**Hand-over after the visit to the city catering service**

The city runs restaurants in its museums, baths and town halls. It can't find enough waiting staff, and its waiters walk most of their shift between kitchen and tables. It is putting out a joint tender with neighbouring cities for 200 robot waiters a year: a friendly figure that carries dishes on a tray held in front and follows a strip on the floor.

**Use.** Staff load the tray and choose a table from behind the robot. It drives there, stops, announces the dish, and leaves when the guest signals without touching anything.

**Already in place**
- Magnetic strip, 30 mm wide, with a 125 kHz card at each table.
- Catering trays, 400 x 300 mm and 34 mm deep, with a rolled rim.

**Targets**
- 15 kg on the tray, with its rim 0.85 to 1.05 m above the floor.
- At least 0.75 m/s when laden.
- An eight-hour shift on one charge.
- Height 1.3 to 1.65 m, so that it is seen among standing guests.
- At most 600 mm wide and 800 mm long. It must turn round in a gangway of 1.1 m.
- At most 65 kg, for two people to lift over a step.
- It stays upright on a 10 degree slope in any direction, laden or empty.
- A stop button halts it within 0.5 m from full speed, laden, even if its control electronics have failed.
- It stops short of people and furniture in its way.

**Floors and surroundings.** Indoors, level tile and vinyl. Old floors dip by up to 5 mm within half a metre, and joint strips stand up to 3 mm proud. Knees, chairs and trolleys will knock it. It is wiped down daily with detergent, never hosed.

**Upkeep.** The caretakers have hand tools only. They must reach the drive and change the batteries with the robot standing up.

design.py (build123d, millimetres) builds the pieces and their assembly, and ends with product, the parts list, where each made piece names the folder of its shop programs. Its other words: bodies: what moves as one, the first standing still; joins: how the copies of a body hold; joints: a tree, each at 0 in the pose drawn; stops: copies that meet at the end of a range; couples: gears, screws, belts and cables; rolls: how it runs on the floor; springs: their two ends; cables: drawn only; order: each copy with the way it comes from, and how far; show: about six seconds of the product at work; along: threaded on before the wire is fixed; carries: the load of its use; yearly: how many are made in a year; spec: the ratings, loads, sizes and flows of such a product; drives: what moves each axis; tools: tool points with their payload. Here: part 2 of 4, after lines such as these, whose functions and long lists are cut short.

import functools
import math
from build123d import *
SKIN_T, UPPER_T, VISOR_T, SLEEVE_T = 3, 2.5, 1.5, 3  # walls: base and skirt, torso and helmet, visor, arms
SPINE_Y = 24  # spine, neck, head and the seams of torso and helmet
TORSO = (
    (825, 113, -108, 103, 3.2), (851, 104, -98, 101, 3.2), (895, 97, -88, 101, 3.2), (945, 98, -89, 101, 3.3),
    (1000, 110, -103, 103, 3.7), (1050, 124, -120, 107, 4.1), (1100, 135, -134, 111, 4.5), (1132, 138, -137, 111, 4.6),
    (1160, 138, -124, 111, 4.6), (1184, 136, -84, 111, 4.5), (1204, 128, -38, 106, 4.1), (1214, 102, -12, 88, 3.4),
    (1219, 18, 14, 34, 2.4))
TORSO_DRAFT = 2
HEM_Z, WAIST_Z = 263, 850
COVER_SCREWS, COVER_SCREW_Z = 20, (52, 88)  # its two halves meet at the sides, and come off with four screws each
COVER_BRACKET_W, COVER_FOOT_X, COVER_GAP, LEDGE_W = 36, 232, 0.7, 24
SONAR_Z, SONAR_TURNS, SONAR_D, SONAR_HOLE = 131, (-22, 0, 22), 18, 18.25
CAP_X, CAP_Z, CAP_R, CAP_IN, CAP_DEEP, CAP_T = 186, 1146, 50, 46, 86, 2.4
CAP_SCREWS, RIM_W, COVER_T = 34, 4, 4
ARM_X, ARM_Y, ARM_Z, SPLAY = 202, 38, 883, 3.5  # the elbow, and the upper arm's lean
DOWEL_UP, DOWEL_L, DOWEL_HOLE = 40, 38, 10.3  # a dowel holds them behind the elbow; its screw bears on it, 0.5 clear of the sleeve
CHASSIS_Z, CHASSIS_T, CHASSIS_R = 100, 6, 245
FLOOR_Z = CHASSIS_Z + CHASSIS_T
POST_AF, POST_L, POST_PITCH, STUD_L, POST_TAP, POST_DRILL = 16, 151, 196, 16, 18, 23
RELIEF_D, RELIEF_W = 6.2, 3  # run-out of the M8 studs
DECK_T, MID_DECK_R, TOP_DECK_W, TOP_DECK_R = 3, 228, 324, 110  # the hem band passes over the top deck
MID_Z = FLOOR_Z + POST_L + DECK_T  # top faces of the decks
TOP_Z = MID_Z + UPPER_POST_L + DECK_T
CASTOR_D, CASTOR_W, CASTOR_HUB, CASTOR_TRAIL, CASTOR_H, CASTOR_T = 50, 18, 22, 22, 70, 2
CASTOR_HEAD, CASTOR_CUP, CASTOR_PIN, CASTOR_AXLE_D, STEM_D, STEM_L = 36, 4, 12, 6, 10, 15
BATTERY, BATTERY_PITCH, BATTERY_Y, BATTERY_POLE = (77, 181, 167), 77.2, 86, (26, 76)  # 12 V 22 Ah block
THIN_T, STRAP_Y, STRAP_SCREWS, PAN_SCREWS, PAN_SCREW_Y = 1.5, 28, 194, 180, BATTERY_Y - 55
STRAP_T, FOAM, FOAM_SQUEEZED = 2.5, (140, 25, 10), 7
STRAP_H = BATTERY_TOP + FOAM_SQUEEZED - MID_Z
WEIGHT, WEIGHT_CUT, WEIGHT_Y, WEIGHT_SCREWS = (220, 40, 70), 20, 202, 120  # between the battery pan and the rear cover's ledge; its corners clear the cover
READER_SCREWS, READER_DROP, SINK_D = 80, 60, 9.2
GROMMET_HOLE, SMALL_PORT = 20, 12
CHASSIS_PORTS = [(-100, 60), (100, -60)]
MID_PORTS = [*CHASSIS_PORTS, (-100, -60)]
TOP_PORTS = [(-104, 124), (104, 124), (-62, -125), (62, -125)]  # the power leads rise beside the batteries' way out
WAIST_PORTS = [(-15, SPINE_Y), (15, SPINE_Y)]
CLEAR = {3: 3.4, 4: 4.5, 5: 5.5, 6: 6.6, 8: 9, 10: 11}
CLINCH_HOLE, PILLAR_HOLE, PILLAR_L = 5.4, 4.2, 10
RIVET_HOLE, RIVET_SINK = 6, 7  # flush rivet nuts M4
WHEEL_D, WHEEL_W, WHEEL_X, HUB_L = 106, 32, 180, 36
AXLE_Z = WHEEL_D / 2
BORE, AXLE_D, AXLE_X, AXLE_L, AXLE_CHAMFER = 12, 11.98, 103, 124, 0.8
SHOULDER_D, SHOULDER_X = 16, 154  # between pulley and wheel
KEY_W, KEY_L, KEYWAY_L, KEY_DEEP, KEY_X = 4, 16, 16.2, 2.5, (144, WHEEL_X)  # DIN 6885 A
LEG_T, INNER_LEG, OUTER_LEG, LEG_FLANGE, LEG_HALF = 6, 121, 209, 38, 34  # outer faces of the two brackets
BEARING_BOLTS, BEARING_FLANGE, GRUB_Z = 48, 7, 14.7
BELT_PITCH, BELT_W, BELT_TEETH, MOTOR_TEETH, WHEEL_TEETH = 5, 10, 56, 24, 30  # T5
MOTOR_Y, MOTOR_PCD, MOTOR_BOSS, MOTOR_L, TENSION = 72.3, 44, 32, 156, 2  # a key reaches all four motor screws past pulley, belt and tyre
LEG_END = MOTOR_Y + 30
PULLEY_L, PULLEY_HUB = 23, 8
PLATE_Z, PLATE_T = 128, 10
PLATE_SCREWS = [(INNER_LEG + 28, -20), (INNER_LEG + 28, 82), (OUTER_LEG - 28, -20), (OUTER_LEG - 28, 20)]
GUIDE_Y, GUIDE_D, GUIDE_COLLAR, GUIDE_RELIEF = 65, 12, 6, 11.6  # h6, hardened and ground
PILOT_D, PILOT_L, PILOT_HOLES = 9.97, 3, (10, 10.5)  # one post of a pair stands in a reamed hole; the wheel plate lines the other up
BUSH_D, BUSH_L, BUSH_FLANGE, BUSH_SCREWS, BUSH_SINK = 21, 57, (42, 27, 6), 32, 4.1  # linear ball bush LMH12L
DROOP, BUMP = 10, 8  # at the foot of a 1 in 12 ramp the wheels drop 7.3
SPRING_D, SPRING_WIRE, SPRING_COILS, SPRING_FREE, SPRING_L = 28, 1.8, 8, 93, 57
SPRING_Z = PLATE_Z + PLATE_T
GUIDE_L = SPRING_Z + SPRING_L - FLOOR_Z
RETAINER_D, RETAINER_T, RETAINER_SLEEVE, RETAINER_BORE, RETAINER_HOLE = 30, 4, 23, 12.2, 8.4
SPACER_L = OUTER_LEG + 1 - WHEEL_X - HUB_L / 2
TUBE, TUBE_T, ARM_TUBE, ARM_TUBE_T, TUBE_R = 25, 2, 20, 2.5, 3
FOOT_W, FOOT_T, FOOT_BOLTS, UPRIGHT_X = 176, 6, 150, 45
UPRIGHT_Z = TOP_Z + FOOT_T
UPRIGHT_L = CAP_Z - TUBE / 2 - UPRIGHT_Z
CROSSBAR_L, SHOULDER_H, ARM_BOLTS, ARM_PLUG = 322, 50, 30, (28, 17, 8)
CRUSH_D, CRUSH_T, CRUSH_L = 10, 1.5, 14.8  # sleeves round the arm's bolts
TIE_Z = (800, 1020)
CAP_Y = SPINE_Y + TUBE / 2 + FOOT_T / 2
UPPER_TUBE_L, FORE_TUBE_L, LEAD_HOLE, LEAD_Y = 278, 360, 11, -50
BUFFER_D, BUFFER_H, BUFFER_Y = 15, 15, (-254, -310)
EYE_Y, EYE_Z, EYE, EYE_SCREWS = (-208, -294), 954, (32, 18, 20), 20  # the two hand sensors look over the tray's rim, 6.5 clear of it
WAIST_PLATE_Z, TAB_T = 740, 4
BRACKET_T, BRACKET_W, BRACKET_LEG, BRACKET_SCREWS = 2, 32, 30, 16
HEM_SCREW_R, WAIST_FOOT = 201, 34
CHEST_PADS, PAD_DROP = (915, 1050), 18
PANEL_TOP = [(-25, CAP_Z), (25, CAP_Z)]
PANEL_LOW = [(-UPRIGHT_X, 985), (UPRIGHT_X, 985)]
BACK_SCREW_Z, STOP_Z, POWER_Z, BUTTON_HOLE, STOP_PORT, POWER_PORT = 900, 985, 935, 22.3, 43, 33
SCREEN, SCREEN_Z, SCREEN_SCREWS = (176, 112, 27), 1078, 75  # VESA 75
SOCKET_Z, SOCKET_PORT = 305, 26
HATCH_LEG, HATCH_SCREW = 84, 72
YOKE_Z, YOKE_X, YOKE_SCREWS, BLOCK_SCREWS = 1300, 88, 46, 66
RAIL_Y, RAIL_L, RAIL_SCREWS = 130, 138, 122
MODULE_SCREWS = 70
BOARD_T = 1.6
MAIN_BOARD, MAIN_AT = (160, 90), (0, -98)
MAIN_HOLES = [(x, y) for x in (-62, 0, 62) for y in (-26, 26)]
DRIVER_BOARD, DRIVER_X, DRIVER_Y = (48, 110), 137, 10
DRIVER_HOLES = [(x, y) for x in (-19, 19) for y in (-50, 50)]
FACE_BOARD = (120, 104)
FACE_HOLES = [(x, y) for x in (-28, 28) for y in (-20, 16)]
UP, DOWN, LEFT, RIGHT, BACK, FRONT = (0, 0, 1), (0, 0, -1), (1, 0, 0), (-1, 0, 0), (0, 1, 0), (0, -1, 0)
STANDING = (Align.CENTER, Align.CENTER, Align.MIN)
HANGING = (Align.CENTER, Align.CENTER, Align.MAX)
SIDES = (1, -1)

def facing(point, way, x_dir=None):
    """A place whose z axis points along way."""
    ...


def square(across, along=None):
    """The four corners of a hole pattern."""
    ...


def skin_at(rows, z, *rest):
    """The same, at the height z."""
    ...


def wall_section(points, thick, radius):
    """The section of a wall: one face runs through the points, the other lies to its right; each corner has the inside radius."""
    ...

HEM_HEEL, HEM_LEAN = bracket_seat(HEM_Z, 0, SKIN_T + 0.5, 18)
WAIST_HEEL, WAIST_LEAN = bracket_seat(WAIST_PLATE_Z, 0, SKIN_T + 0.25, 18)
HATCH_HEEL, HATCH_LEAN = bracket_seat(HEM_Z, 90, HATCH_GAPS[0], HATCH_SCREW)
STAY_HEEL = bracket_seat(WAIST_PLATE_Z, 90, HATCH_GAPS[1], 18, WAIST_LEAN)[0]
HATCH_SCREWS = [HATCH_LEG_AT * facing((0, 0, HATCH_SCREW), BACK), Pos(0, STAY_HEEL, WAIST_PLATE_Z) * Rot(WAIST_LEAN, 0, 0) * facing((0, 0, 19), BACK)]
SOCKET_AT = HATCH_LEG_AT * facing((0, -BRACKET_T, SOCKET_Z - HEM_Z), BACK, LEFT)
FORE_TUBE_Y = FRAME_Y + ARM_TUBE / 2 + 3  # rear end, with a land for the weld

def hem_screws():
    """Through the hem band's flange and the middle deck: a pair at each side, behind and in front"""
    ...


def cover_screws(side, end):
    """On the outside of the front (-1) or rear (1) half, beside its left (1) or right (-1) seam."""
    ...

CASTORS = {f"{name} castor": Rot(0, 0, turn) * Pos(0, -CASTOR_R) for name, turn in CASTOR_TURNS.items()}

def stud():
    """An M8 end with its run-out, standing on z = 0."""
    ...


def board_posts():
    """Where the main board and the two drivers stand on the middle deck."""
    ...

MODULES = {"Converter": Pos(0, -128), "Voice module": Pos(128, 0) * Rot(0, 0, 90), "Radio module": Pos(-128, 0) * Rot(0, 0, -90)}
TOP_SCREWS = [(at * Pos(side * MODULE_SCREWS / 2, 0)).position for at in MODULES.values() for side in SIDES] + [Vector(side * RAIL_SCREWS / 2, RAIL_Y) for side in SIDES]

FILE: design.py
# ================================================================ drive unit
def make_motor_bracket():
    """Origin on the axle, in the face that takes motor and bearing."""
    top = PLATE_Z - AXLE_Z
    with BuildPart() as bracket:
        extrude(Plane.XZ.offset(LEG_HALF) * wall_section([(0, -28), (0, top), (LEG_FLANGE, top)], LEG_T, LEG_T), LEG_HALF + LEG_END, dir=BACK)
        with BuildSketch(Plane.YZ):
            Circle(11)
            with GridLocations(BEARING_BOLTS, 0, 2, 1):
                Circle(3)  # M6
            with Locations((MOTOR_Y, 0)):  # slots to tension the belt
                SlotCenterToCenter(TENSION, MOTOR_BOSS + 0.4)
                with PolarLocations(MOTOR_PCD / 2, 4, 45, rotate=False):
                    SlotCenterToCenter(TENSION, 5.3)
        extrude(amount=LEG_T, mode=Mode.SUBTRACT)
        with Locations(*[(x - INNER_LEG, y, top) for x, y in PLATE_SCREWS[:2]]):
            Hole(3, LEG_T)  # M6
    return bracket.part


def make_outer_bracket():
    top = PLATE_Z - AXLE_Z
    with BuildPart() as bracket:
        extrude(Plane.XZ * wall_section([(-LEG_FLANGE, top), (0, top), (0, -22)], LEG_T, LEG_T), LEG_HALF, both=True)
        with Locations(Plane.YZ):
            Hole(11, LEG_T)
            with GridLocations(BEARING_BOLTS, 0, 2, 1):
                Hole(3, LEG_T)  # M6
        with Locations(*[(x - OUTER_LEG, y, top) for x, y in PLATE_SCREWS[2:]]):
            Hole(3, LEG_T)  # M6
    return bracket.part


def make_wheel_plate():
    with BuildPart() as plate:
        with BuildSketch() as outline:
            Polygon((INNER_LEG, -LEG_HALF), (WHEEL_X - 18, -GUIDE_Y - 26), (OUTER_LEG - 8, -GUIDE_Y - 26), (OUTER_LEG, -LEG_HALF), (OUTER_LEG, LEG_HALF),
                    (OUTER_LEG - 10, LEG_END), (INNER_LEG, LEG_END), align=None)
            fillet(outline.vertices(), 10)
        extrude(amount=PLATE_T)
        with Locations(*[facing((WHEEL_X, side * GUIDE_Y, 0), DOWN, LEFT) for side in SIDES]):
            CounterSinkHole(BUSH_D / 2, BUSH_D / 2 + 0.5, counter_sink_angle=90)  # H7
            with GridLocations(0, BUSH_SCREWS, 1, 2):
                Hole(2)  # M4
        with Locations(*PLATE_SCREWS):
            Hole(CLEAR[6] / 2)
    return plate.part


def make_axle():
    """Along z from its inner end; the keyways face +x."""
    with BuildPart() as axle:
        Cylinder(AXLE_D / 2, AXLE_L, align=STANDING)
        chamfer(axle.edges().filter_by(GeomType.CIRCLE), AXLE_CHAMFER)
        with Locations((0, 0, SHOULDER_X - AXLE_X)):
            Cylinder(SHOULDER_D / 2, WHEEL_X - HUB_L / 2 - SHOULDER_X, align=STANDING)
        with BuildSketch(Plane.YZ.offset(BORE / 2 - KEY_DEEP)):
            with Locations(*[(0, x - AXLE_X) for x in KEY_X]):
                SlotOverall(KEYWAY_L, KEY_W, rotation=90)
        extrude(amount=KEY_W, mode=Mode.SUBTRACT)
    return axle.part


def make_wheel_spacer():
    with BuildPart() as spacer:
        Cylinder(SHOULDER_D / 2, SPACER_L, align=STANDING)
        Hole(RETAINER_BORE / 2)
    return spacer.part


def make_guide_post():
    end = stud()
    with BuildPart() as post:
        Cylinder(GUIDE_RELIEF / 2, GUIDE_COLLAR + RELIEF_W, align=STANDING)
        with Locations((0, 0, GUIDE_L)):
            Cylinder(GUIDE_D / 2, GUIDE_L - GUIDE_COLLAR - RELIEF_W, align=HANGING)
        chamfer(post.edges().group_by(Axis.Z)[-1], 0.5)
        with BuildSketch():
            RegularPolygon(POST_AF / 2, 6, major_radius=False)
        extrude(amount=GUIDE_COLLAR)
        Cylinder(PILOT_D / 2, PILOT_L, align=HANGING)
        chamfer(post.edges().group_by(Axis.Z)[0], 0.4)
        with Locations(Pos(0, 0, GUIDE_L), Pos(0, 0, -PILOT_L) * Rot(180, 0, 0)):
            add(end)
    return post.part


def make_spring_retainer():
    """Its flange seats the spring; its sleeve guides the spring and ends the wheel's rise."""
    with BuildPart() as retainer:
        Cylinder(RETAINER_D / 2, RETAINER_T, align=STANDING)
        Cylinder(RETAINER_SLEEVE / 2, SPRING_L + PLATE_T + BUSH_FLANGE[2] - BUSH_L - BUMP, align=HANGING)
        chamfer(retainer.edges().group_by(Axis.Z)[0], 0.5)
        Cylinder(RETAINER_BORE / 2, SPRING_L, align=HANGING, mode=Mode.SUBTRACT)
        Hole(RETAINER_HOLE / 2)
    return retainer.part


def make_wheel_spring():
    """0.74 N/mm; a pair and the drive unit's weight press its wheel down with 94 N."""
    with BuildPart() as spring:
        Cylinder(SPRING_D / 2, SPRING_L, align=STANDING)
        Hole(SPRING_D / 2 - SPRING_WIRE)
    return spring.part


# ================================================================ spine and arm frames, MIG welded
def square_tube(size, wall, length, start=0):
    with BuildPart() as tube:
        with BuildSketch(Plane.XY.offset(start)):
            RectangleRounded(size, size, TUBE_R)
            RectangleRounded(size - 2 * wall, size - 2 * wall, TUBE_R - wall, mode=Mode.SUBTRACT)
        extrude(amount=length - start)
    return tube.part


def make_spine_foot():
    with BuildPart() as foot:
        with BuildSketch():
            RectangleRounded(FOOT_W, FOOT_W, 13)
            with Locations((0, -38)):
                RectangleRounded(90, 56, 15, mode=Mode.SUBTRACT)
        extrude(amount=FOOT_T)
        with Locations(*square(FOOT_BOLTS), *[(side * UPRIGHT_X, SPINE_Y) for side in SIDES]):  # bolts, and vents of the uprights
            Hole(CLEAR[8] / 2)
    return foot.part


def make_upright():
    with BuildPart() as tube:
        add(square_tube(TUBE, TUBE_T, UPRIGHT_L))
        with Locations(facing((0, TUBE / 2, PANEL_LOW[0][1] - UPRIGHT_Z), BACK)):
            CounterSinkHole(RIVET_HOLE / 2, RIVET_SINK / 2, TUBE_T, 90)
    return tube.part


def make_crossbar():
    with BuildPart() as tube:
        add(square_tube(TUBE, TUBE_T, CROSSBAR_L / 2, -CROSSBAR_L / 2))
        with Locations(*[facing((0, TUBE / 2, x), BACK) for x, _ in PANEL_TOP]):
            CounterSinkHole(RIVET_HOLE / 2, RIVET_SINK / 2, TUBE_T, 90)
    return tube.part


NECK_POST_L = YOKE_Z - FOOT_T - CAP_Z - TUBE / 2


def make_neck_post():
    return square_tube(TUBE, TUBE_T, NECK_POST_L)


def make_neck_plate():
    with BuildPart() as plate:
        with BuildSketch():
            RectangleRounded(YOKE_SCREWS + 18, 36, 8)
        extrude(amount=FOOT_T)
        Hole(CLEAR[8] / 2)  # vent
        with GridLocations(YOKE_SCREWS, 0, 2, 1):
            Hole(2.5)  # M5
    return plate.part


def make_shoulder_plate():
    with BuildPart() as plate:
        with BuildSketch() as outline:
            with Locations((-6, 0)):
                Rectangle(64, SHOULDER_H)
            with Locations((-60, 0)):  # tongue, lapped on the crossbar
                Rectangle(60, TUBE - 3)
            fillet(outline.vertices(), 4)
        extrude(amount=FOOT_T / 2, both=True)
        with PolarLocations(ARM_BOLTS / 2, 2, 90 + SPLAY):
            Hole(3)  # M6
        with GridLocations(CAP_SCREWS, 0, 2, 1):
            Hole(CLEAR[4] / 2)
    return plate.part


SHOULDER_UP = (CAP_Z - ARM_Z - ARM_TUBE / 2) / math.cos(math.radians(SPLAY))  # along the upper tube to the middle of its bolts


def make_upper_arm_tube():
    with BuildPart() as tube:
        add(square_tube(ARM_TUBE, ARM_TUBE_T, UPPER_TUBE_L, -5))
        split(bisect_by=Plane.XY.rotated((0, SPLAY, 0)))
        with Locations(*[facing((0, 0, SHOULDER_UP + side * ARM_BOLTS / 2), BACK) for side in SIDES]):
            Hole(CLEAR[6] / 2)
        with Locations(facing((0, 0, DOWEL_UP - ARM_TUBE / 2), BACK)):
            Hole(3)  # M6, through both walls
    return tube.part


def bolt_sleeve(length):
    with BuildPart() as sleeve:
        Cylinder(CRUSH_D / 2, length, align=STANDING)
        Hole(CRUSH_D / 2 - CRUSH_T)
    return sleeve.part


def make_crush_sleeve():
    return bolt_sleeve(CRUSH_L)


def make_sleeve_dowel():
    return bolt_sleeve(DOWEL_L)


def make_forearm_tube():
    """z runs forward, y is up."""
    with BuildPart() as tube:
        add(square_tube(ARM_TUBE, ARM_TUBE_T, FORE_TUBE_L))
        with Locations(*[facing((0, ARM_TUBE / 2, FORE_TUBE_Y - y), BACK) for y in BUFFER_Y]):
            CounterSinkHole(RIVET_HOLE / 2, RIVET_SINK / 2, ARM_TUBE_T, 90)
        with Locations(facing((-ARM_TUBE / 2, 0, FORE_TUBE_Y - LEAD_Y), RIGHT), facing((0, ARM_TUBE / 2, FORE_TUBE_Y - sum(BUFFER_Y) / 2), BACK)):
            Hole(LEAD_HOLE / 2, ARM_TUBE_T)  # the sensors' leads go in at the side and out at the hand
    return tube.part


WAIST_SCREWS = [Vector(heel - WAIST_FOOT, side * BRACKET_SCREWS / 2).rotate(Axis.Z, turn) for heel, turn in ((WAIST_HEEL, 0), (WAIST_HEEL, 180), (STAY_HEEL, 90), (STAY_HEEL, 270))
                for side in SIDES]


def make_waist_plate():
    with BuildPart() as plate:
        with BuildSketch() as outline:
            Rectangle(254, BRACKET_W)
            Rectangle(BRACKET_W, 244)
            with Locations((0, SPINE_Y)):
                Rectangle(2 * UPRIGHT_X + TUBE + 20, TUBE + 20)
            fillet(outline.vertices(), 5)
            with Locations(*[(side * UPRIGHT_X, SPINE_Y) for side in SIDES]):
                RectangleRounded(TUBE + 0.3, TUBE + 0.3, 2, mode=Mode.SUBTRACT)
        extrude(amount=TAB_T)
        with Locations(*WAIST_PORTS):
            Hole(GROMMET_HOLE / 2)
        with Locations(*WAIST_SCREWS):
            Hole(2)  # M4
    return plate.part


def make_spine_tab():
    with BuildPart() as tab:
        with BuildSketch():
            RectangleRounded(2 * UPRIGHT_X + 6, 24, 3)
        extrude(amount=TAB_T)
        with GridLocations(BRACKET_SCREWS, 0, 2, 1):
            Hole(CLEAR[4] / 2)
    return tab.part


def skirt_bracket(foot, lean, leg, hole=CLEAR[5]):
    """An angle with its heel at the origin: two screws in the foot toward -x, and a leg that leans with the skirt."""
    tip = Vector(0, leg).rotate(Axis.Z, lean)
    with BuildPart() as bracket:
        extrude(Plane.XZ * wall_section([tip, (0, 0), (-foot - 8, 0)], BRACKET_T, BRACKET_T), BRACKET_W / 2, both=True)
        with Locations(*[(-foot, side * BRACKET_SCREWS / 2) for side in SIDES]):
            Hole(hole / 2, BRACKET_T)
    return bracket.part


def make_hem_bracket():
    return skirt_bracket(HEM_HEEL - HEM_SCREW_R, HEM_LEAN, BRACKET_LEG)


def make_waist_bracket():
    with BuildPart() as bracket:
        add(skirt_bracket(WAIST_FOOT, WAIST_LEAN, BRACKET_LEG))
        with Locations(Rot(0, -WAIST_LEAN, 0) * facing((0, 0, 19), LEFT)):
            Hole(CLINCH_HOLE / 2, BRACKET_T)  # for the hatch's screw
    return bracket.part


def make_socket_bracket():
    """Behind, it carries the charging socket and the hatch; a second one, with clinch nuts in its foot, carries the apron."""
    with BuildPart() as bracket:
        add(skirt_bracket(HATCH_HEEL - HEM_SCREW_R, HATCH_LEAN, HATCH_LEG, CLINCH_HOLE))
        for up, d in ((HATCH_SCREW, CLINCH_HOLE), (SOCKET_Z - HEM_Z, 16.2)):  # for the hatch's screw, and the GX16 socket
            with Locations(Rot(0, -HATCH_LEAN, 0) * facing((0, 0, up), LEFT)):
                Hole(d / 2, BRACKET_T)
    return bracket.part


def torso_bracket(z):
    """A channel from a tab of the spine to a pad that is bonded inside the torso's front at the height z."""
    pad, out = skin_at(TORSO, z, -90, UPPER_T + 0.25, SPINE_Y, TORSO_DRAFT)
    slope = round(-out.Z / out.Y, 2)
    rear = SPINE_Y - TUBE / 2 - TAB_T
    with BuildPart() as bracket:
        extrude(Plane.YZ * wall_section([(rear, 10), (rear, -PAD_DROP), (pad.Y - PAD_DROP * slope, -PAD_DROP), (pad.Y + 12 * slope, 12)], BRACKET_T, BRACKET_T), BRACKET_W / 2, both=True)
        with Locations(*[facing((side * BRACKET_SCREWS / 2, rear, 0), BACK) for side in SIDES]):
            Hole(CLINCH_HOLE / 2, BRACKET_T)
    return bracket.part


def make_belly_bracket():
    return torso_bracket(CHEST_PADS[0])


def make_chest_bracket():
    return torso_bracket(CHEST_PADS[1])


def make_control_panel():
    """Its y is the robot's height."""
    with BuildPart() as panel:
        with BuildSketch() as outline:
            half = [(18, BACK_SCREW_Z - 10), (56, STOP_Z - 12), (56, CAP_Z + 10)]
            Polygon(*half, *[(-x, z) for x, z in half[::-1]], align=None)
            fillet(outline.vertices(), 6)
        extrude(amount=BRACKET_T)
        with Locations(*PANEL_TOP, *PANEL_LOW, *[(x, SCREEN_Z + z) for x, z in square(SCREEN_SCREWS)]):
            Hole(CLEAR[4] / 2)
        with Locations((0, STOP_Z), (0, POWER_Z), (0, SCREEN_Z)):
            Hole(BUTTON_HOLE / 2)
        with Locations((0, BACK_SCREW_Z)):
            Hole(CLINCH_HOLE / 2)
    return panel.part


def bare_board(size, holes):
    with BuildPart() as board:
        with BuildSketch():
            RectangleRounded(*size, 3)
        extrude(amount=BOARD_T)
        with Locations(*holes):
            Hole(1.6)
    return board.part


def make_main_board():
    return bare_board(MAIN_BOARD, MAIN_HOLES)


def make_driver_board():
    return bare_board(DRIVER_BOARD, DRIVER_HOLES)


def make_face_board():
    return bare_board(FACE_BOARD, FACE_HOLES)


# ================================================================ bought parts
def make_button_screw(d, length):
    """ISO 7380."""
    head, high, key = {3: (5.7, 1.65, 2), 4: (7.6, 2.2, 2.5), 5: (9.5, 2.75, 3), 6: (10.5, 3.3, 4), 8: (14, 4.4, 5), 10: (17.5, 5.5, 6)}[d]
    with BuildPart() as screw:
        with BuildSketch(Plane.XZ):
            with BuildLine():
                Polyline((0.62 * key, high), (0, high), (0, -length), (d / 2 - 0.4, -length), (d / 2, 0.4 - length), (d / 2, 0), (head / 2, 0), (head / 2, 0.15 * high))
                RadiusArc((head / 2, 0.15 * high), (0.62 * key, high), -0.6 * head)
            make_face()
        revolve()
        with BuildSketch(Plane.XY.offset(high)):
            RegularPolygon(key / 2, 6, major_radius=False)
        extrude(amount=-0.6 * high, mode=Mode.SUBTRACT)
    return screw.part


def make_cap_screw(d, length):
    """ISO 4762."""
    head, key = {4: (7, 3), 6: (10, 5)}[d]
    with BuildPart() as screw:
        Cylinder(head / 2, d, align=STANDING)
        Cylinder(d / 2, length, align=HANGING)
        chamfer(screw.edges().group_by(Axis.Z)[0] + screw.edges().group_by(Axis.Z)[-1], 0.09 * d)
        with BuildSketch(Plane.XY.offset(d)):
            RegularPolygon(key / 2, 6, major_radius=False)
        extrude(amount=-0.55 * d, mode=Mode.SUBTRACT)
    return screw.part


def make_countersunk_screw():
    """ISO 10642 M4 x 12."""
    with BuildPart() as screw:
        Cone(2, 4.48, 2.48, align=HANGING)
        Cylinder(2, 12, align=HANGING)
        with BuildSketch():
            RegularPolygon(1.25, 6, major_radius=False)
        extrude(amount=-1.8, mode=Mode.SUBTRACT)
    return screw.part


def make_tapping_screw():
    """2.9 x 13, pan head."""
    with BuildPart() as screw:
        Cylinder(2.75, 2.4, align=STANDING)
        fillet(screw.edges().group_by(Axis.Z)[-1], 1)
        Cylinder(1.45, 10.7, align=HANGING)
        with Locations((0, 0, -13)):
            Cone(0.3, 1.45, 2.3, align=STANDING)
        for turn in (0, 90):
            with Locations(Location((0, 0, 2.4), turn)):
                Box(3, 0.7, 2.6, mode=Mode.SUBTRACT)
    return screw.part


def make_lock_nut():
    """ISO 7040 M8."""
    d, flats, high, collar = 8, 13, 6.8, 2.4
    with BuildPart() as nut:
        with BuildSketch():
            RegularPolygon(flats / 2, 6, major_radius=False)
        extrude(amount=high)
        with Locations((0, 0, high)):
            Cone(0.47 * flats, 0.4 * flats, collar, align=STANDING)
        Hole(d / 2)
    return nut.part


def make_clinch_nut():
    with BuildPart() as nut:
        Cylinder(3.95, 2, align=STANDING)
        Cylinder(CLINCH_HOLE / 2, 0.9, align=HANGING)
        Hole(2)
    return nut.part


def make_rivet_nut():
    with BuildPart() as nut:
        Cylinder(RIVET_HOLE / 2, 8.2, align=HANGING)
        chamfer(nut.edges().group_by(Axis.Z)[0], 0.4)
        Cone(RIVET_HOLE / 2, RIVET_SINK / 2, (RIVET_SINK - RIVET_HOLE) / 2, align=HANGING)
        CounterBoreHole(2, 2.35, 3.7)
    return nut.part


def make_cable_tie():
    """Round an upright and the loom beside it."""
    loom = WAIST_PORTS[1][0] - UPRIGHT_X
    with BuildPart() as tie:
        with BuildSketch() as band:
            half = [(TUBE / 2, TUBE / 2), (-TUBE / 2, TUBE / 2), (loom - 7, 6)]
            Polygon(*half, *[(x, -y) for x, y in half[::-1]], align=None)
            inside = fillet(band.vertices(), TUBE_R)
            offset(amount=1.2)
            add(inside, mode=Mode.SUBTRACT)
        extrude(amount=1.8, both=True)
        with Locations((TUBE / 2 + 2.3, 0)):
            Box(4.6, 6.4, 6.2)
    return tie.part


def make_board_pillar():
    with BuildPart() as pillar:
        Cylinder(PILLAR_HOLE / 2, PILLAR_L, align=STANDING)
        Hole(1.5)
    return pillar.part


def make_standoff(length, male=0):
    """Hexagon M4, tapped at the top; below, a stud of that length or a second tapped hole."""
    with BuildPart() as standoff:
        with BuildSketch():
            RegularPolygon(3.5, 6, major_radius=False, rotation=30)
        extrude(amount=length)
        Cylinder(2, male or 8, align=HANGING if male else STANDING, mode=Mode.ADD if male else Mode.SUBTRACT)
        with Locations((0, 0, length)):
            Hole(2, 8)
    return standoff.part


def make_grommet(hole, bore, panel):
    r = hole / 2
    with BuildPart() as grommet:
        Cylinder(hole - bore / 2, 2, align=STANDING)
        with Locations((0, 0, -panel)):  # tapered lip
            Cone(r - 0.5, r + 0.8, 3, align=HANGING)
        Cylinder(r, panel, align=HANGING)
        Hole(bore / 2)
    return grommet.part


def make_battery_pad():
    with BuildPart() as pad:
        Box(*FOAM, align=HANGING)
    return pad.part


def make_bush():
    """Long linear ball bush; its two-hole flange seats on z = 0."""
    across, width, thick = BUSH_FLANGE
    with BuildPart() as bush:
        with BuildSketch():
            Circle(across / 2)
            Rectangle(width, 2 * across, mode=Mode.INTERSECT)
        extrude(amount=-thick)
        Cylinder(BUSH_D / 2, BUSH_L - thick, align=STANDING)
        Hole(GUIDE_D / 2 + 0.025)
        chamfer(bush.edges().group_by(Axis.Z)[-1], 0.5)
        with Locations(*[facing((0, side * BUSH_SCREWS / 2, -thick), DOWN) for side in SIDES]):
            CounterBoreHole(CLEAR[4] / 2, 3.75, BUSH_SINK)
    return bush.part


def make_key():
    with BuildPart() as key:
        with BuildSketch():
            SlotOverall(KEY_L, KEY_W)
        extrude(amount=KEY_W)
    return key.part


def make_gearbox():
    with BuildPart() as box:
        Cylinder(28, 50, align=HANGING)
        chamfer(box.edges().filter_by(GeomType.CIRCLE), 0.4)
        Cylinder(MOTOR_BOSS / 2, 4, align=STANDING)
        with PolarLocations(MOTOR_PCD / 2, 4, 45):
            Cylinder(2.5, 20, mode=Mode.SUBTRACT)
        Cylinder(BORE / 2 + 0.1, 20, mode=Mode.SUBTRACT)
    return box.part


def make_motor():
    with BuildPart() as motor:
        with Locations((0, 0, -50)):
            Cylinder(26, 92, align=HANGING)
        fillet(motor.edges().group_by(Axis.Z)[0], 1.5)
        with Locations((0, 0, -MOTOR_L)):
            Cylinder(23, 14, align=STANDING)  # encoder under its cap
            Box(6, 20, 8)  # six-way plug
    return motor.part


def make_motor_shaft():
    with BuildPart() as shaft:
        with Locations((0, 0, -10)):
            Cylinder(BORE / 2, 42, align=STANDING)
        chamfer(shaft.edges().group_by(Axis.Z)[-1], 0.4)
        with Locations((BORE - 1, 0, 32)):
            Box(BORE, BORE, 25, align=HANGING, mode=Mode.SUBTRACT)  # the flat
    return shaft.part


def pitch_radius(teeth):
    return teeth * BELT_PITCH / (2 * math.pi)


BELT_SLANT = math.asin((pitch_radius(WHEEL_TEETH) - pitch_radius(MOTOR_TEETH)) / MOTOR_Y)


def belt_point(s, out):
    """The point s along the belt from where it leaves the wheel's pulley, and so far outside the pitch line."""
    big, small, a = pitch_radius(WHEEL_TEETH), pitch_radius(MOTOR_TEETH), BELT_SLANT
    run, wrap = MOTOR_Y * math.cos(a), small * (math.pi - 2 * a)
    if s < run:
        return (big + out) * math.sin(a) + s * math.cos(a), (big + out) * math.cos(a) - s * math.sin(a)
    if s < run + wrap:
        t = math.pi / 2 - a - (s - run) / small
        return MOTOR_Y + (small + out) * math.cos(t), (small + out) * math.sin(t)
    s -= run + wrap
    if s < run:
        return MOTOR_Y + (small + out) * math.sin(a) - s * math.cos(a), -(small + out) * math.cos(a) - s * math.sin(a)
    t = a - math.pi / 2 - (s - run) / big
    return (big + out) * math.cos(t), (big + out) * math.sin(t)


def make_belt():
    big, small = pitch_radius(WHEEL_TEETH) + 0.5, pitch_radius(MOTOR_TEETH) + 0.5
    first = -pitch_radius(WHEEL_TEETH) * (math.pi / 2 + BELT_SLANT) % BELT_PITCH  # a tooth lies on the line of centres
    tooth = [(-1.3, -0.42), (-0.9, -1.6), (0.9, -1.6), (1.3, -0.42)]
    a, b = belt_point(0, 0.5), belt_point(MOTOR_Y * math.cos(BELT_SLANT), 0.5)
    with BuildPart() as belt:
        with BuildSketch():
            with BuildLine():
                Line(a, b)
                ThreePointArc(b, (MOTOR_Y + small, 0), (b[0], -b[1]))
                Line((b[0], -b[1]), (a[0], -a[1]))
                ThreePointArc((a[0], -a[1]), (-big, 0), a)
            make_face()
            Polygon(*[belt_point(first + k * BELT_PITCH + s, out) for k in range(BELT_TEETH) for s, out in tooth][::-1], align=None, mode=Mode.SUBTRACT)
        extrude(amount=BELT_W / 2, both=True)
    return belt.part


def make_pulley(teeth, hub, keyed):
    """T5 pulley, the hub's end on z = 0, the set screw along x. The keyed one has the flanges that guide the belt."""
    r = pitch_radius(teeth) - 0.42
    with BuildPart() as pulley:
        with BuildSketch(Plane.XY.offset(PULLEY_HUB)):
            Circle(r)
            with PolarLocations(r, teeth, 90):
                Polygon((0.3, 1.7), (-1.95, 0.9), (-1.95, -0.9), (0.3, -1.7), align=None, mode=Mode.SUBTRACT)
        extrude(amount=PULLEY_L - PULLEY_HUB)
        if keyed:
            with Locations((0, 0, PULLEY_HUB), (0, 0, PULLEY_L - 1.5)):
                Cylinder(r + 2, 1.5, align=STANDING)
        Cylinder(hub / 2, PULLEY_HUB, align=STANDING)
        Hole(BORE / 2)
        if keyed:
            with Locations((BORE / 2, 0)):
                Box(3.6, KEY_W, 3 * PULLEY_L, mode=Mode.SUBTRACT)
        with Locations(facing((0, 0, PULLEY_HUB / 2), LEFT)):
            Cylinder(2.5, hub, align=STANDING, mode=Mode.SUBTRACT)
    return pulley.part


def make_set_screw(d, length):
    """ISO 4026."""
    with BuildPart() as screw:
        Cylinder(d / 2, length, align=HANGING)
        chamfer(screw.edges().group_by(Axis.Z)[0], 0.6)
        with BuildSketch():
            RegularPolygon(d / 4, 6, major_radius=False)
        extrude(amount=-0.45 * d, mode=Mode.SUBTRACT)
    return screw.part


def make_wheel_centre():
    with BuildPart() as wheel:
        Cylinder(WHEEL_D / 2 - 10, WHEEL_W)
        with Locations((0, 0, WHEEL_W / 2), (0, 0, -WHEEL_W / 2)):
            Cylinder(WHEEL_D / 2 - 15, WHEEL_W - 8, mode=Mode.SUBTRACT)
        Cylinder(14, HUB_L)
        Hole(BORE / 2)
        with Locations((BORE / 2, 0)):
            Box(3.6, KEY_W, HUB_L, mode=Mode.SUBTRACT)
    return wheel.part


def make_tyre():
    with BuildPart() as tyre:
        Cylinder(WHEEL_D / 2, WHEEL_W)
        fillet(tyre.edges().filter_by(GeomType.CIRCLE), 4)
        Hole(WHEEL_D / 2 - 10)
    return tyre.part


def make_bearing_housing():
    """Oval flange unit KFL001, with its outer ring."""
    with BuildPart() as housing:
        with BuildSketch() as flange:
            Polygon((-40, 0), (0, -22), (40, 0), (0, 22), align=None)
            fillet(flange.vertices(), 7.5)
        extrude(amount=BEARING_FLANGE)
        Cylinder(17, 12, align=STANDING)
        Hole(8.55)
        with GridLocations(BEARING_BOLTS, 0, 2, 1):
            Hole(3.5)
    return housing.part


def make_bearing_ring():
    with BuildPart() as ring:
        with Locations((0, 0, 1)):
            Cylinder(8.5, 17, align=STANDING)
        Hole(BORE / 2)
        with Locations(facing((0, 0, GRUB_Z), LEFT)):
            Cylinder(2, 9, align=STANDING, mode=Mode.SUBTRACT)
    return ring.part


def make_castor_spacer():
    """Coupling nut DIN 6334 M10."""
    with BuildPart() as spacer:
        with BuildSketch():
            RegularPolygon(8.5, 6, major_radius=False)
        extrude(amount=CHASSIS_Z - CASTOR_H)
        Hole(STEM_D / 2)
    return spacer.part


def make_castor_plate():
    """The fixed top of the swivel, with its threaded stem."""
    under = CASTOR_CUP + CASTOR_T + 0.4
    with BuildPart() as plate:
        Cylinder(CASTOR_HEAD / 2, CASTOR_CUP, align=HANGING)
        fillet(plate.edges().sort_by(Axis.Z)[-1], CASTOR_CUP / 2)
        Cylinder(STEM_D / 2, STEM_L, align=STANDING)
        chamfer(plate.edges().sort_by(Axis.Z)[-1], 1)
        Cylinder(CASTOR_PIN / 2, under, align=HANGING)  # king pin, riveted under the fork
        with Locations((0, 0, -under)):
            Cylinder(CASTOR_PIN / 2 + 2.5, 2, align=HANGING)
    return plate.part


CASTOR_AXLE = Location((CASTOR_TRAIL, 0, CASTOR_D / 2 - CASTOR_H), (90, 0, 0))


def make_castor_fork():
    top, wide = -CASTOR_CUP - 0.2, CASTOR_HUB + 2 * CASTOR_T
    with BuildPart() as fork:
        with BuildSketch(Plane.XY.offset(top)):
            Circle(CASTOR_HEAD / 2)
            Rectangle(CASTOR_HEAD * 0.7, wide)
        extrude(amount=-CASTOR_T)
        for side in SIDES:  # the legs trail back to the axle
            with BuildSketch(Plane.XZ.offset(side * (CASTOR_HUB + CASTOR_T) / 2)):
                with Locations((0, top - CASTOR_T / 2)):
                    Rectangle(CASTOR_HEAD * 0.7, CASTOR_T)
                with Locations((CASTOR_TRAIL, CASTOR_D / 2 - CASTOR_H)):
                    Circle(CASTOR_AXLE_D * 1.3)
                make_hull()
            extrude(amount=CASTOR_T / 2, both=True)
        with Locations(CASTOR_AXLE):
            Cylinder(CASTOR_AXLE_D * 0.85, wide + CASTOR_AXLE_D * 0.8)  # heads of the axle
            Cylinder(CASTOR_AXLE_D * 0.85, CASTOR_HUB, mode=Mode.SUBTRACT)
            Cylinder(CASTOR_AXLE_D / 2, CASTOR_HUB)
        with Locations((0, 0, top)):
            Hole(CASTOR_PIN / 2 + 0.1, CASTOR_T)
    return fork.part


def make_castor_wheel():
    with BuildPart() as wheel:
        with Locations(CASTOR_AXLE):
            Cylinder(CASTOR_D / 2, CASTOR_W)
            fillet(wheel.edges().filter_by(GeomType.CIRCLE), CASTOR_W * 0.2)
            with Locations((0, 0, CASTOR_W / 2), (0, 0, -CASTOR_W / 2)):
                Cylinder(CASTOR_D * 0.37, CASTOR_W / 2, mode=Mode.SUBTRACT)
            Cylinder(CASTOR_AXLE_D * 1.15, CASTOR_HUB - 0.4)
            Cylinder(CASTOR_AXLE_D / 2 + 0.1, CASTOR_HUB, mode=Mode.SUBTRACT)
    return wheel.part


def make_battery():
    with BuildPart() as battery:
        with BuildSketch():
            RectangleRounded(*BATTERY[:2], 4)
        extrude(amount=BATTERY[2])
        with Locations(*[(side * BATTERY_POLE[0], BATTERY_POLE[1], BATTERY[2]) for side in SIDES]):  # M5 terminals, sunk in the lid
            Box(26, 30, 12, align=HANGING, mode=Mode.SUBTRACT)
            Box(12, 12, 12, align=HANGING)
        with Locations((0, 0, BATTERY[2])):  # carrying strap, flat in a recess of the lid
            Box(50, 80, 6, align=HANGING, mode=Mode.SUBTRACT)
            Box(18, 80, 2, align=HANGING)
    return battery.part


def make_buffer_plate(studded):
    with BuildPart() as plate:
        Cylinder(BUFFER_D / 2, 1.5, align=STANDING)
        if studded:
            Cylinder(2, 10, align=HANGING)
        else:
            Cylinder(3.5, 6.5, align=STANDING)
            Cylinder(2, 6, align=STANDING, mode=Mode.SUBTRACT)
    return plate.part


def make_buffer_rubber():
    with BuildPart() as rubber:
        Cylinder(BUFFER_D / 2, BUFFER_H - 3, align=HANGING)
        Cylinder(3.5, 5, align=HANGING, mode=Mode.SUBTRACT)
    return rubber.part


def make_rail():
    """Top-hat rail 35 x 7.5, EN 60715."""
    with BuildPart() as rail:
        extrude(Plane.YZ * wall_section([(-17.5, 7.5), (-12.5, 7.5), (-12.5, 1), (12.5, 1), (12.5, 7.5), (17.5, 7.5)], 1, 0.3), RAIL_L / 2, both=True)
        with GridLocations(RAIL_SCREWS, 0, 2, 1):
            Hole(2.6)
    return rail.part


def make_rail_unit(high):
    """An 18 mm module that hooks under the rail's lips; z = 0 is the rail's top."""
    with BuildPart() as unit:
        with BuildSketch(Plane.YZ):
            half = [(17.6, 0), (17.6, -1.05), (16, -1.05), (16, -4), (39, -4), (39, 40), (22, 40), (22, high)]
            Polygon(*half, *[(-y, z) for y, z in half[::-1]], align=None)
        extrude(amount=9, both=True)
        with Locations((0, 0, high)):
            Box(12, 16, 6, align=STANDING)  # toggle, fuse carrier or test lever
        with Locations((0, 30, 40), (0, -30, 40)):
            Hole(3, 6)  # terminal screws
    return unit.part


def make_module(size, screws=MODULE_SCREWS):
    """A cased module with two screw ears and a plug on top."""
    with BuildPart() as module:
        Box(*size, align=STANDING)
        fillet(module.edges().filter_by(Axis.Z), 3)
        with BuildSketch():
            SlotCenterToCenter(screws, 14)
        extrude(amount=3)
        with GridLocations(screws, 0, 2, 1):
            Hole(CLEAR[4] / 2)
        with Locations((0, 0, size[2])):
            Box(30, 8, 3, align=STANDING)
    return module.part


def make_tapped_block(size, holes, d, radius):
    """A sensor or screen, with tapped holes in the face at z = 0."""
    with BuildPart() as block:
        with BuildSketch():
            RectangleRounded(*size[:2], radius)
        extrude(amount=size[2])
        with Locations(*holes):
            Hole(d / 2, 9)
    return block.part


def make_hand_sensor():
    with BuildPart() as sensor:
        add(make_tapped_block(EYE, [(side * EYE_SCREWS / 2, 0) for side in SIDES], 3, 2))
        with Locations((0, 2, EYE[2])):
            Box(24, 9, 1, align=HANGING, mode=Mode.SUBTRACT)
    return sensor.part


def make_pane(width, height):
    with BuildPart() as pane:
        Box(width, height, 1, align=HANGING)
    return pane.part


def make_screen():
    with BuildPart() as screen:
        add(make_tapped_block(SCREEN, square(SCREEN_SCREWS), 4, 6))
        fillet(screen.edges().group_by(Axis.Z)[-1], 2)
        with Locations((0, 0, SCREEN[2])):
            Box(154, 86, 2, align=HANGING, mode=Mode.SUBTRACT)
        Box(14, 8, 6, align=HANGING)  # socket
    return screen.part


def make_sonar():
    with BuildPart() as sonar:
        Cylinder(SONAR_D / 2 + 2, 1.5, align=STANDING)
        chamfer(sonar.edges().group_by(Axis.Z)[-1], 0.8)
        Cylinder(SONAR_D / 2, 22, align=HANGING)
        with Locations((0, 0, 1.5)):
            Hole(7.5, 1)
    return sonar.part


def make_button_body():
    """Of a 22 mm panel button."""
    with BuildPart() as body:
        Cylinder(14.75, 11, align=STANDING)
        fillet(body.edges().group_by(Axis.Z)[-1], 1.2)
        Cylinder(11, 13, align=HANGING)
        with Locations((0, 0, 11)):
            Hole(9.15, 5.8)
    return body.part


def make_stop_head():
    with BuildPart() as head:
        with Locations((0, 0, 20)):
            Cylinder(20, 19, align=STANDING)
            fillet(head.edges().group_by(Axis.Z)[-1], 9)
            Cylinder(9, 9.8, align=HANGING)
    return head.part


def make_power_lens():
    with BuildPart() as lens:
        with Locations((0, 0, 8.2)):
            Cylinder(9, 7, align=STANDING)
        fillet(lens.edges().group_by(Axis.Z)[-1], 1)
    return lens.part


def make_button_nut():
    with BuildPart() as nut:
        Cylinder(14.5, 6, align=HANGING)
        with PolarLocations(14.5, 12):
            Hole(1.4)
        Hole(11)
    return nut.part


def make_button_contacts():
    with BuildPart() as contacts:
        Box(29.5, 29.5, 6, align=HANGING)
        with GridLocations(10, 0, 2, 1):
            Box(9.7, 38, 34, align=HANGING)
    return contacts.part


def make_charge_socket():
    with BuildPart() as socket:
        Cylinder(9.5, 2.5, align=HANGING)
        with Locations((0, 0, 11.5)):
            Cylinder(8, 19, align=HANGING)
            Hole(6.6, 9)
        with PolarLocations(3.8, 3):
            with Locations((0, 0, -12)):
                Cylinder(1, 21, align=STANDING)
    return socket.part


def make_socket_nut():
    with BuildPart() as nut:
        with BuildSketch():
            RegularPolygon(9, 6, major_radius=False)
        extrude(amount=2)
        Hole(8)
    return nut.part

def make_socket_cap():
    with BuildPart() as cap:
        Cylinder(10, 2, align=STANDING)
        fillet(cap.edges().group_by(Axis.Z)[-1], 1.5)
        Cylinder(10, 7, align=HANGING)
        Cylinder(7.85, 7, align=HANGING, mode=Mode.SUBTRACT)
    return cap.part


def make_arm_plug():
    """A keyed plug in its socket, with the latch on top."""
    with BuildPart() as pair:
        Box(*ARM_PLUG, align=STANDING)
        chamfer(pair.edges().filter_by(Axis.X).group_by(Axis.Z)[-1], 1.5)
        with Locations((0, 0, ARM_PLUG[2])):
            Box(14, 5, 2, align=STANDING)
    return pair.part


def make_speaker():
    with BuildPart() as speaker:
        Cylinder(20, 2.5, align=HANGING)
        Cylinder(10, 5.5, align=HANGING)
        Cone(6, 17.5, 1.5, align=HANGING, mode=Mode.SUBTRACT)
    return speaker.part


# ================================================================ places, joins and order of assembly
PLACES, JOINS, ORDER = {}, [], []
BODIES, JOINTS, STOPS, COUPLES, SPRINGS, DRIVES, WHEELS = {"frame": []}, [], [], [], [], [], []


def place(piece, *places):
    """Notes where copies of a piece stand, and gives their names."""
    known = PLACES.setdefault(piece, [])
    known.extend(places)
    return [f"{piece}-{k + 1}" for k in range(len(known) - len(places), len(known))]


def put(copies, way=None, travel=40):
    return {"put": list(copies), "from": [round(v, 4) for v in way], "travel": travel} if way else {"put": list(copies)}


def group(name, *steps):
    return {"group": name, "steps": list(steps)}


def join(how, copy, *others):
    JOINS.extend([other, copy, how] for other in others)


def screws(piece, way, points, travel=22):
    """The step that fits screws or nuts, whose heads face that way."""
    return put(place(piece, *[facing(p, way) for p in points]), way, travel)


def level(points, z):
    return [(*tuple(p)[:2], z) for p in points]


def pair(pitch, y, z):
    return [(side * pitch / 2, y, z) for side in SIDES]


def grommets(piece, plate, points, z):
    copies = place(piece, *[Pos(p) for p in level(points, z)])
    join("snap", plate, *copies)
    return put(copies, UP, 15)


def pressed(piece, plate, way, points):
    step = screws(piece, way, points, 15)
    join("press", plate, *step["put"])
    return step


def hatch_nut(bracket, at):
    return pressed("Clinch nut M4", bracket, -at.z_axis.direction, [(at * Pos(0, 0, -BRACKET_T)).position])


def riveted(tube, way, points):
    step = screws("Rivet nut M4", way, points, 15)
    join("crimp", tube, *step["put"])  # set with a pulling tool
    return step


def fit_chassis():
    chassis, = place("Chassis", Pos(0, 0, CHASSIS_Z))
    ORDER.extend([put([chassis]), grommets("Chassis grommet", chassis, CHASSIS_PORTS, FLOOR_Z)])
    for name, at in CASTORS.items():
        seat = Pos(0, 0, CASTOR_H) * at
        swivel = Pos(seat.position) * Rot(0, 0, 90)
        plate, fork, wheel = place("Castor plate", seat), place("Castor fork", swivel), place("Castor wheel", swivel)
        BODIES.update({f"{name} fork": fork, f"{name} wheel": wheel})
        JOINTS.append({"name": f"{name} swivel", "type": "hinge", "on": "frame", "moves": f"{name} fork", "at": seat.position, "axis": UP})
        JOINTS.append({"name": f"{name} wheel", "type": "hinge", "on": f"{name} fork", "moves": f"{name} wheel", "at": (swivel * CASTOR_AXLE).position, "axis": LEFT})
        WHEELS.append([f"{name} wheel", *wheel])
        ORDER.extend([group(name, put(plate + fork + wheel), screws("Castor spacer", UP, [seat.position])), put([f"@{name}"], DOWN),
                      screws("Screw M10x20, thread lock", UP, level([seat.position], FLOOR_Z), 30)])
    # The guide posts' nuts are tightened once the wheel plate has lined the posts up
    guides = square(2 * WHEEL_X, 2 * GUIDE_Y)
    ORDER.extend([screws("Guide post", UP, level(guides, FLOOR_Z)), screws("Lock nut M8", DOWN, level(guides, CHASSIS_Z))])


def fit_drive(name, side):
    """The right unit is the left one turned half round."""
    unit = Rot(0, 0, 90 - 90 * side)
    out, inward = (side, 0, 0), (-side, 0, 0)

    def at(x, y=0, z=AXLE_Z):
        return [side * x, side * y, z]

    def bearing(x, way):
        seat = facing(at(x), way, BACK)
        bolts = [at(x + side * way[0] * BEARING_FLANGE, s * BEARING_BOLTS / 2) for s in SIDES]
        return place("Flange bearing housing", seat), place("Flange bearing inner ring", facing(at(x), way, DOWN)), screws("Screw M6x14, thread lock", way, bolts)

    motor_at = facing(at(INNER_LEG, MOTOR_Y), out, DOWN)
    key_z = AXLE_Z - BORE / 2 + KEY_DEEP
    bracket, outer = place("Motor bracket", unit * Pos(INNER_LEG, 0, AXLE_Z)), place("Outer bracket", unit * Pos(OUTER_LEG, 0, AXLE_Z))
    gearbox, motor, shaft = place("Planetary gearbox", motor_at), place("Motor with encoder", motor_at), place("Motor shaft", motor_at)
    motor_screws = screws("Screw M5x12, thread lock", out, [at(INNER_LEG + LEG_T, MOTOR_Y + y, AXLE_Z + z) for y, z in square(MOTOR_PCD / math.sqrt(2))])
    (housing_1, ring_1, bolts_1), (housing_2, ring_2, bolts_2) = bearing(INNER_LEG, inward), bearing(OUTER_LEG, out)
    small, large = place("Motor pulley", facing(at(SHOULDER_X, MOTOR_Y), inward, DOWN)), place("Wheel pulley", facing(at(SHOULDER_X), inward, DOWN))
    on_flat = screws("Set screw M5x8, thread lock", DOWN, [at(SHOULDER_X - PULLEY_HUB / 2, MOTOR_Y, AXLE_Z - 5 - 8)])
    on_key = screws("Set screw M5x8, thread lock", DOWN, [at(SHOULDER_X - PULLEY_HUB / 2, 0, key_z - KEY_W - 8)])
    grubs = screws("Set screw M4x4", DOWN, [at(x, 0, AXLE_Z - AXLE_D / 2 - 4) for x in (INNER_LEG - GRUB_Z, OUTER_LEG + GRUB_Z)])
    axle, keys = place("Axle", facing(at(AXLE_X), out, DOWN)), place("Key", *[facing(at(x, 0, key_z), DOWN, out) for x in KEY_X])
    centre, tyre = place("Wheel centre", facing(at(WHEEL_X), out, DOWN)), place("Tyre", facing(at(WHEEL_X), out, DOWN))
    spacer = place("Wheel spacer", facing(at(WHEEL_X + HUB_L / 2), out))
    belt = place("Timing belt", facing(at(SHOULDER_X - (PULLEY_L + PULLEY_HUB) / 2), out, (0, side, 0)))
    plate = place("Wheel plate", unit * Pos(0, 0, PLATE_Z))
    posts = [at(WHEEL_X, s * GUIDE_Y) for s in SIDES]
    bushes = place("Guide bush", *map(Pos, level(posts, PLATE_Z)))
    bush_screws = screws("Screw M4x10, thread lock", DOWN, [(x, y + s * BUSH_SCREWS / 2, PLATE_Z - BUSH_FLANGE[2] + BUSH_SINK) for x, y, _ in posts for s in SIDES])
    plate_screws = screws("Screw M6x16, thread lock", UP, [at(x, y, PLATE_Z + PLATE_T) for x, y in PLATE_SCREWS])
    springs = place("Wheel spring", *map(Pos, level(posts, SPRING_Z)))
    retainers = place("Spring retainer", *map(Pos, level(posts, SPRING_Z + SPRING_L)))
    # The belt is too short to pass over the tyre, and goes on before it: round the wheel's pulley, and sideways over the motor's, which has no flanges.
    # The motor's screws go in finger tight; with belt and wheel plate on, the motor is pulled back and they are tightened from outside.
    ORDER.extend([
        group(f"{name} axle", put(axle), put(keys[:1], DOWN), put(large, inward, 60), on_key),
        group(f"{name} drive", put(bracket), put(housing_1 + ring_1, inward), bolts_1, put(gearbox + motor + shaft, inward), motor_screws, put(small, out), on_flat,
              put([f"@{name} axle"], out, 70), {"put": belt, "in_place": "wound"}, put(keys[1:], DOWN), put(centre + tyre, out, 70), put(spacer, out),
              put(outer, out, 60), put(housing_2 + ring_2, out), bolts_2, grubs),
        put([f"@{name} drive"], DOWN),
        group(f"{name} wheel plate", put(plate), put(bushes, DOWN, 70), bush_screws),
        put([f"@{name} wheel plate"], UP, 110), plate_screws, put(springs, UP, 90), put(retainers, UP, 60),
        screws("Lock nut M8", UP, level(posts, SPRING_Z + SPRING_L + RETAINER_T))])
    carriage, wheel, rotor, springing = f"{name} carriage", f"{name} wheel", f"{name} motor shaft", f"{name} springing"
    BODIES[carriage] = [*plate, *bushes, *bracket, *outer, *gearbox, *motor, *housing_1, *housing_2, *belt, *(c for step in (motor_screws, bolts_1, bolts_2, plate_screws, bush_screws) for c in step["put"])]
    BODIES[wheel] = [*axle, *keys, *centre, *tyre, *spacer, *large, *ring_1, *ring_2, *on_key["put"], *grubs["put"]]
    BODIES[rotor] = [*shaft, *small, *on_flat["put"]]
    JOINTS.extend([
        {"name": springing, "type": "slide", "on": "frame", "moves": carriage, "at": at(WHEEL_X, GUIDE_Y, PLATE_Z), "axis": UP, "range": [-DROOP, BUMP]},
        {"name": wheel, "type": "hinge", "on": carriage, "moves": wheel, "at": at(WHEEL_X), "axis": LEFT},
        {"name": rotor, "type": "hinge", "on": carriage, "moves": rotor, "at": at(INNER_LEG, MOTOR_Y), "axis": LEFT}])
    guide = f"Guide post-{square(2 * WHEEL_X, 2 * GUIDE_Y).index(tuple(posts[0][:2])) + 1}"
    STOPS.extend([{"joint": springing, "at": -DROOP, "between": [bushes[0], guide]}, {"joint": springing, "at": BUMP, "between": [bushes[0], retainers[0]]}])
    SPRINGS.extend({"copy": copy, "from": ["frame", [x, y, SPRING_Z + SPRING_L]], "to": [carriage, [x, y, SPRING_Z]]} for copy, (x, y, _) in zip(springs, posts))
    COUPLES.append({"follows": rotor, "drive": wheel, "between": small + large, "belt": belt[0]})
    # 1.6 N m at 2.2 A, x 30 / 24, less the belt's loss; the limit of 3.2 A sets the peak; 184 rpm without load, held to 150
    # The motors brake electrically, also without power; it works on level floors and has no holding brake
    DRIVES.append({"joint": wheel, "by": gearbox + shaft, "rated": 1.9, "peak": 2.8, "speed": 900, "brake": False})
    WHEELS.insert(0, [wheel, *tyre])


def fit_base():
    reader_z, pan_z, under = CHASSIS_Z - READER_DROP, FLOOR_Z + THIN_T, MID_Z - DECK_T
    deck, = place("Middle deck", Pos(0, 0, under))
    strap, pad = place("Battery strap", Pos(0, STRAP_Y, MID_Z)), place("Battery pad", Pos(0, STRAP_Y, MID_Z + STRAP_H))
    holder, = place("Socket bracket", Rot(0, 0, 90) * Pos(HATCH_HEEL, 0, HEM_Z))
    join("glue", *strap, *pad)
    ORDER.extend([
        put(place("Reader standoff", *map(Pos, pair(READER_SCREWS, 0, reader_z))), DOWN), screws("Countersunk screw M4x12", UP, pair(READER_SCREWS, 0, FLOOR_Z)),
        put(place("Card reader", Pos(0, 0, reader_z - 3)), DOWN), screws("Screw M4x8", DOWN, pair(READER_SCREWS, 0, reader_z - 3)),
        put(place("Battery pan", Pos(0, BATTERY_Y, FLOOR_Z)), UP), screws("Screw M4x8", UP, pair(PAN_SCREWS, PAN_SCREW_Y, pan_z)),
        screws("Deck post", UP, level(square(POST_PITCH), FLOOR_Z)), screws("Screw M8x20, thread lock", DOWN, level(square(POST_PITCH), CHASSIS_Z)),
        put(place("Rear weight", Pos(0, WEIGHT_Y, FLOOR_Z)), UP), screws("Screw M8x20, thread lock", DOWN, pair(WEIGHT_SCREWS, WEIGHT_Y, CHASSIS_Z))])
    fit_drive("left", 1)
    fit_drive("right", -1)
    for name, side in zip(("left cover bracket", "right cover bracket"), SIDES):
        bracket = place("Cover bracket", Pos(0, 0, FLOOR_Z) * Rot(0, 0, 90 - 90 * side))
        nuts = [at * Pos(0, 0, -SKIN_T - COVER_GAP - BRACKET_T) for end in SIDES for at in cover_screws(side, end)]
        ORDER.extend([group(name, put(bracket), pressed("Clinch nut M4", *bracket, -nuts[0].z_axis.direction, [at.position for at in nuts])), put([f"@{name}"], (side, 0, 0)),
                      screws("Screw M4x8", UP, [(side * COVER_FOOT_X, end * COVER_SCREWS / 2, FLOOR_Z + BRACKET_T) for end in SIDES])])
    ORDER.extend([
        *[put(place("Battery", Pos(at)), UP, 180) for at in pair(BATTERY_PITCH, BATTERY_Y, pan_z)],
        group("middle deck", put([deck]), pressed("Clinch nut M4", deck, DOWN, level(hem_screws()[:6], under) + pair(STRAP_SCREWS, STRAP_Y, under)),
              pressed("Board standoff", deck, UP, level(board_posts(), under)), grommets("Deck grommet", deck, MID_PORTS, MID_Z)),
        put(["@middle deck"], UP), group("battery strap", put(strap), put(pad, DOWN)), put(["@battery strap"], UP),
        screws("Screw M4x12", UP, pair(STRAP_SCREWS, STRAP_Y, MID_Z + STRAP_T)),
        screws("Upper deck post", UP, level(square(POST_PITCH), MID_Z)),  # with thread lock, 10 N m
        put(place("Hem band", Pos()), UP, 290),
        group("charging socket", put([holder]), hatch_nut(holder, HATCH_SCREWS[0]), put(place("Charging socket", SOCKET_AT), -SOCKET_AT.z_axis.direction),
              put(place("Charging socket nut", SOCKET_AT * Pos(0, 0, BRACKET_T)), SOCKET_AT.z_axis.direction)),
        put(["@charging socket"], UP), screws("Screw M4x12", UP, level(hem_screws()[4:6], HEM_Z + BRACKET_T))])


BOARD_Z = MID_Z - DECK_T + PILLAR_L
RAIL_TOP = TOP_Z + 7.5
RAIL_UNITS = {name: 18.2 * (2.5 - k) for k, name in enumerate(("Charge diode", "Charge fuse holder", "Fuse holder", "Circuit breaker", "Drive relay", "Minus terminal"))}


def fit_electrics():
    under = TOP_Z - DECK_T
    deck, = place("Top deck", Pos(0, 0, under))
    rail, = place("Rail", Pos(0, RAIL_Y, TOP_Z))
    units = [place(piece, Pos(x, RAIL_Y, RAIL_TOP))[0] for piece, x in RAIL_UNITS.items()]
    join("clamp", rail, *units)
    ORDER.extend([
        put(place("Main board", Pos(*MAIN_AT, BOARD_Z)) + place("Driver board", *map(Pos, pair(2 * DRIVER_X, DRIVER_Y, BOARD_Z))), UP),
        screws("Screw M3x8", UP, level(board_posts(), BOARD_Z + BOARD_T)),
        group("top deck", put([deck]), pressed("Clinch nut M4", deck, DOWN, level(TOP_SCREWS, under)), grommets("Deck grommet", deck, TOP_PORTS, TOP_Z),
              put([rail, *(place(piece, Pos(0, 0, TOP_Z) * at)[0] for piece, at in MODULES.items())], UP),
              screws("Screw M4x8", UP, level(TOP_SCREWS[:6], TOP_Z + 3) + level(TOP_SCREWS[6:], TOP_Z + 1)), *[put([unit], RIGHT, 130) for unit in units]),
        put(["@top deck"], UP), screws("Lock nut M8", UP, level(square(POST_PITCH), TOP_Z))])


def shoulder(side):
    return Pos(side * CAP_X, CAP_Y, CAP_Z) * Rot(0, 0, 90 - 90 * side)


ARM_PLUG_AT = Vector(CROSSBAR_L / 2 - ARM_PLUG[0] / 2 - 2, SPINE_Y, CAP_Z + TUBE / 2)  # behind the left shoulder's cover


def fit_spine():
    foot, = place("Spine foot", Pos(0, 0, TOP_Z))
    uprights = place("Upright", *map(Pos, pair(2 * UPRIGHT_X, SPINE_Y, UPRIGHT_Z)))
    waist, = place("Waist plate", Pos(0, 0, WAIST_PLATE_Z - TAB_T))
    tabs = place("Spine tab", *[facing((0, SPINE_Y - TUBE / 2, z), FRONT, LEFT) for z in CHEST_PADS])
    crossbar, = place("Crossbar", Pos(0, SPINE_Y, CAP_Z) * Rot(0, 90, 0))
    plates = place("Shoulder plate", *[shoulder(side) * Rot(90, 0, 0) for side in SIDES])
    post, = place("Neck post", Pos(0, SPINE_Y, CAP_Z + TUBE / 2))
    top, = place("Neck plate", Pos(0, SPINE_Y, YOKE_Z - FOOT_T))
    for upright in uprights:
        join("weld", upright, foot, waist, crossbar, *tabs)
    join("weld", crossbar, post, *plates)
    join("weld", post, top)
    ORDER.extend([
        group("spine", put([foot]), put(uprights, UP), put([waist], UP, 410), put(tabs, FRONT), put([crossbar], UP), put(plates, BACK), put([post], UP), put([top], UP),
              riveted(crossbar, BACK, [(x, SPINE_Y + TUBE / 2, z) for x, z in PANEL_TOP]),
              *[riveted(tube, BACK, [(x, SPINE_Y + TUBE / 2, z)]) for tube, (x, z) in zip(uprights, PANEL_LOW[::-1])],
              grommets("Plate grommet", waist, WAIST_PORTS, WAIST_PLATE_Z)),
        put(["@spine"], UP), screws("Screw M8x20", UP, level(square(FOOT_BOLTS), UPRIGHT_Z)), screws("Lock nut M8", DOWN, level(square(FOOT_BOLTS), TOP_Z - DECK_T))])
    for side, upright in zip(SIDES, uprights):
        ties = place("Cable tie", *[Pos(side * UPRIGHT_X, SPINE_Y, z) * Rot(0, 0, 90 - 90 * side) for z in TIE_Z])
        join("tie", upright, *ties)
        ORDER.append({"put": ties, "in_place": "tied"})
    arm_plug = place("Arm plug", Pos(ARM_PLUG_AT))
    join("glue", crossbar, *arm_plug)
    ORDER.append(put(arm_plug, UP))


def fit_skirt():
    """Each panel is bonded to its own two brackets only, and comes off with their four screws. The main board lies behind the apron."""
    stay, = place("Waist bracket", Rot(0, 0, 90) * Pos(STAY_HEEL, 0, WAIST_PLATE_Z))
    ORDER.extend([group("hatch stay", put([stay]), hatch_nut(stay, HATCH_SCREWS[1])), put(["@hatch stay"], UP),
                  screws("Screw M4x8", UP, level(WAIST_SCREWS[4:6], WAIST_PLATE_Z + BRACKET_T))])
    sides, apron, toe = place("Skirt side", Pos(), Rot(0, 0, 180)), place("Apron", Pos()), place("Toe", Pos())
    for panel, turn, k, lower, heels in ((sides[0], 0, 0, "Hem bracket", (HEM_HEEL, WAIST_HEEL)), (sides[1], 180, 2, "Hem bracket", (HEM_HEEL, WAIST_HEEL)),
                                         (apron[0], 270, 6, "Socket bracket", (HATCH_HEEL, STAY_HEEL))):
        brackets = place(lower, Rot(0, 0, turn) * Pos(heels[0], 0, HEM_Z)) + place("Waist bracket", Rot(0, 0, turn) * Pos(heels[1], 0, WAIST_PLATE_Z))
        join("glue", panel, *brackets)
        foot = level(hem_screws()[k:k + 2], HEM_Z + BRACKET_T)
        if panel in apron:  # its lower screws are driven from under the middle deck
            ORDER.extend([group("apron bracket", put(brackets[:1]), pressed("Clinch nut M4", brackets[0], UP, foot)), put(["@apron bracket"], UP),
                          screws("Screw M4x12", DOWN, level(foot, MID_Z - DECK_T))])
        else:
            ORDER.extend([put(brackets[:1], UP), screws("Screw M4x12", UP, foot)])
        ORDER.extend([put(brackets[1:], UP), screws("Screw M4x8", UP, level(WAIST_SCREWS[k:k + 2], WAIST_PLATE_Z + BRACKET_T))])
    join("glue", *apron, *toe)
    ORDER.extend([put(sides[:1], LEFT, 200), put(sides[1:], RIGHT, 200), group("apron", put(apron), put(toe, FRONT)), put(["@apron"], FRONT, 250)])
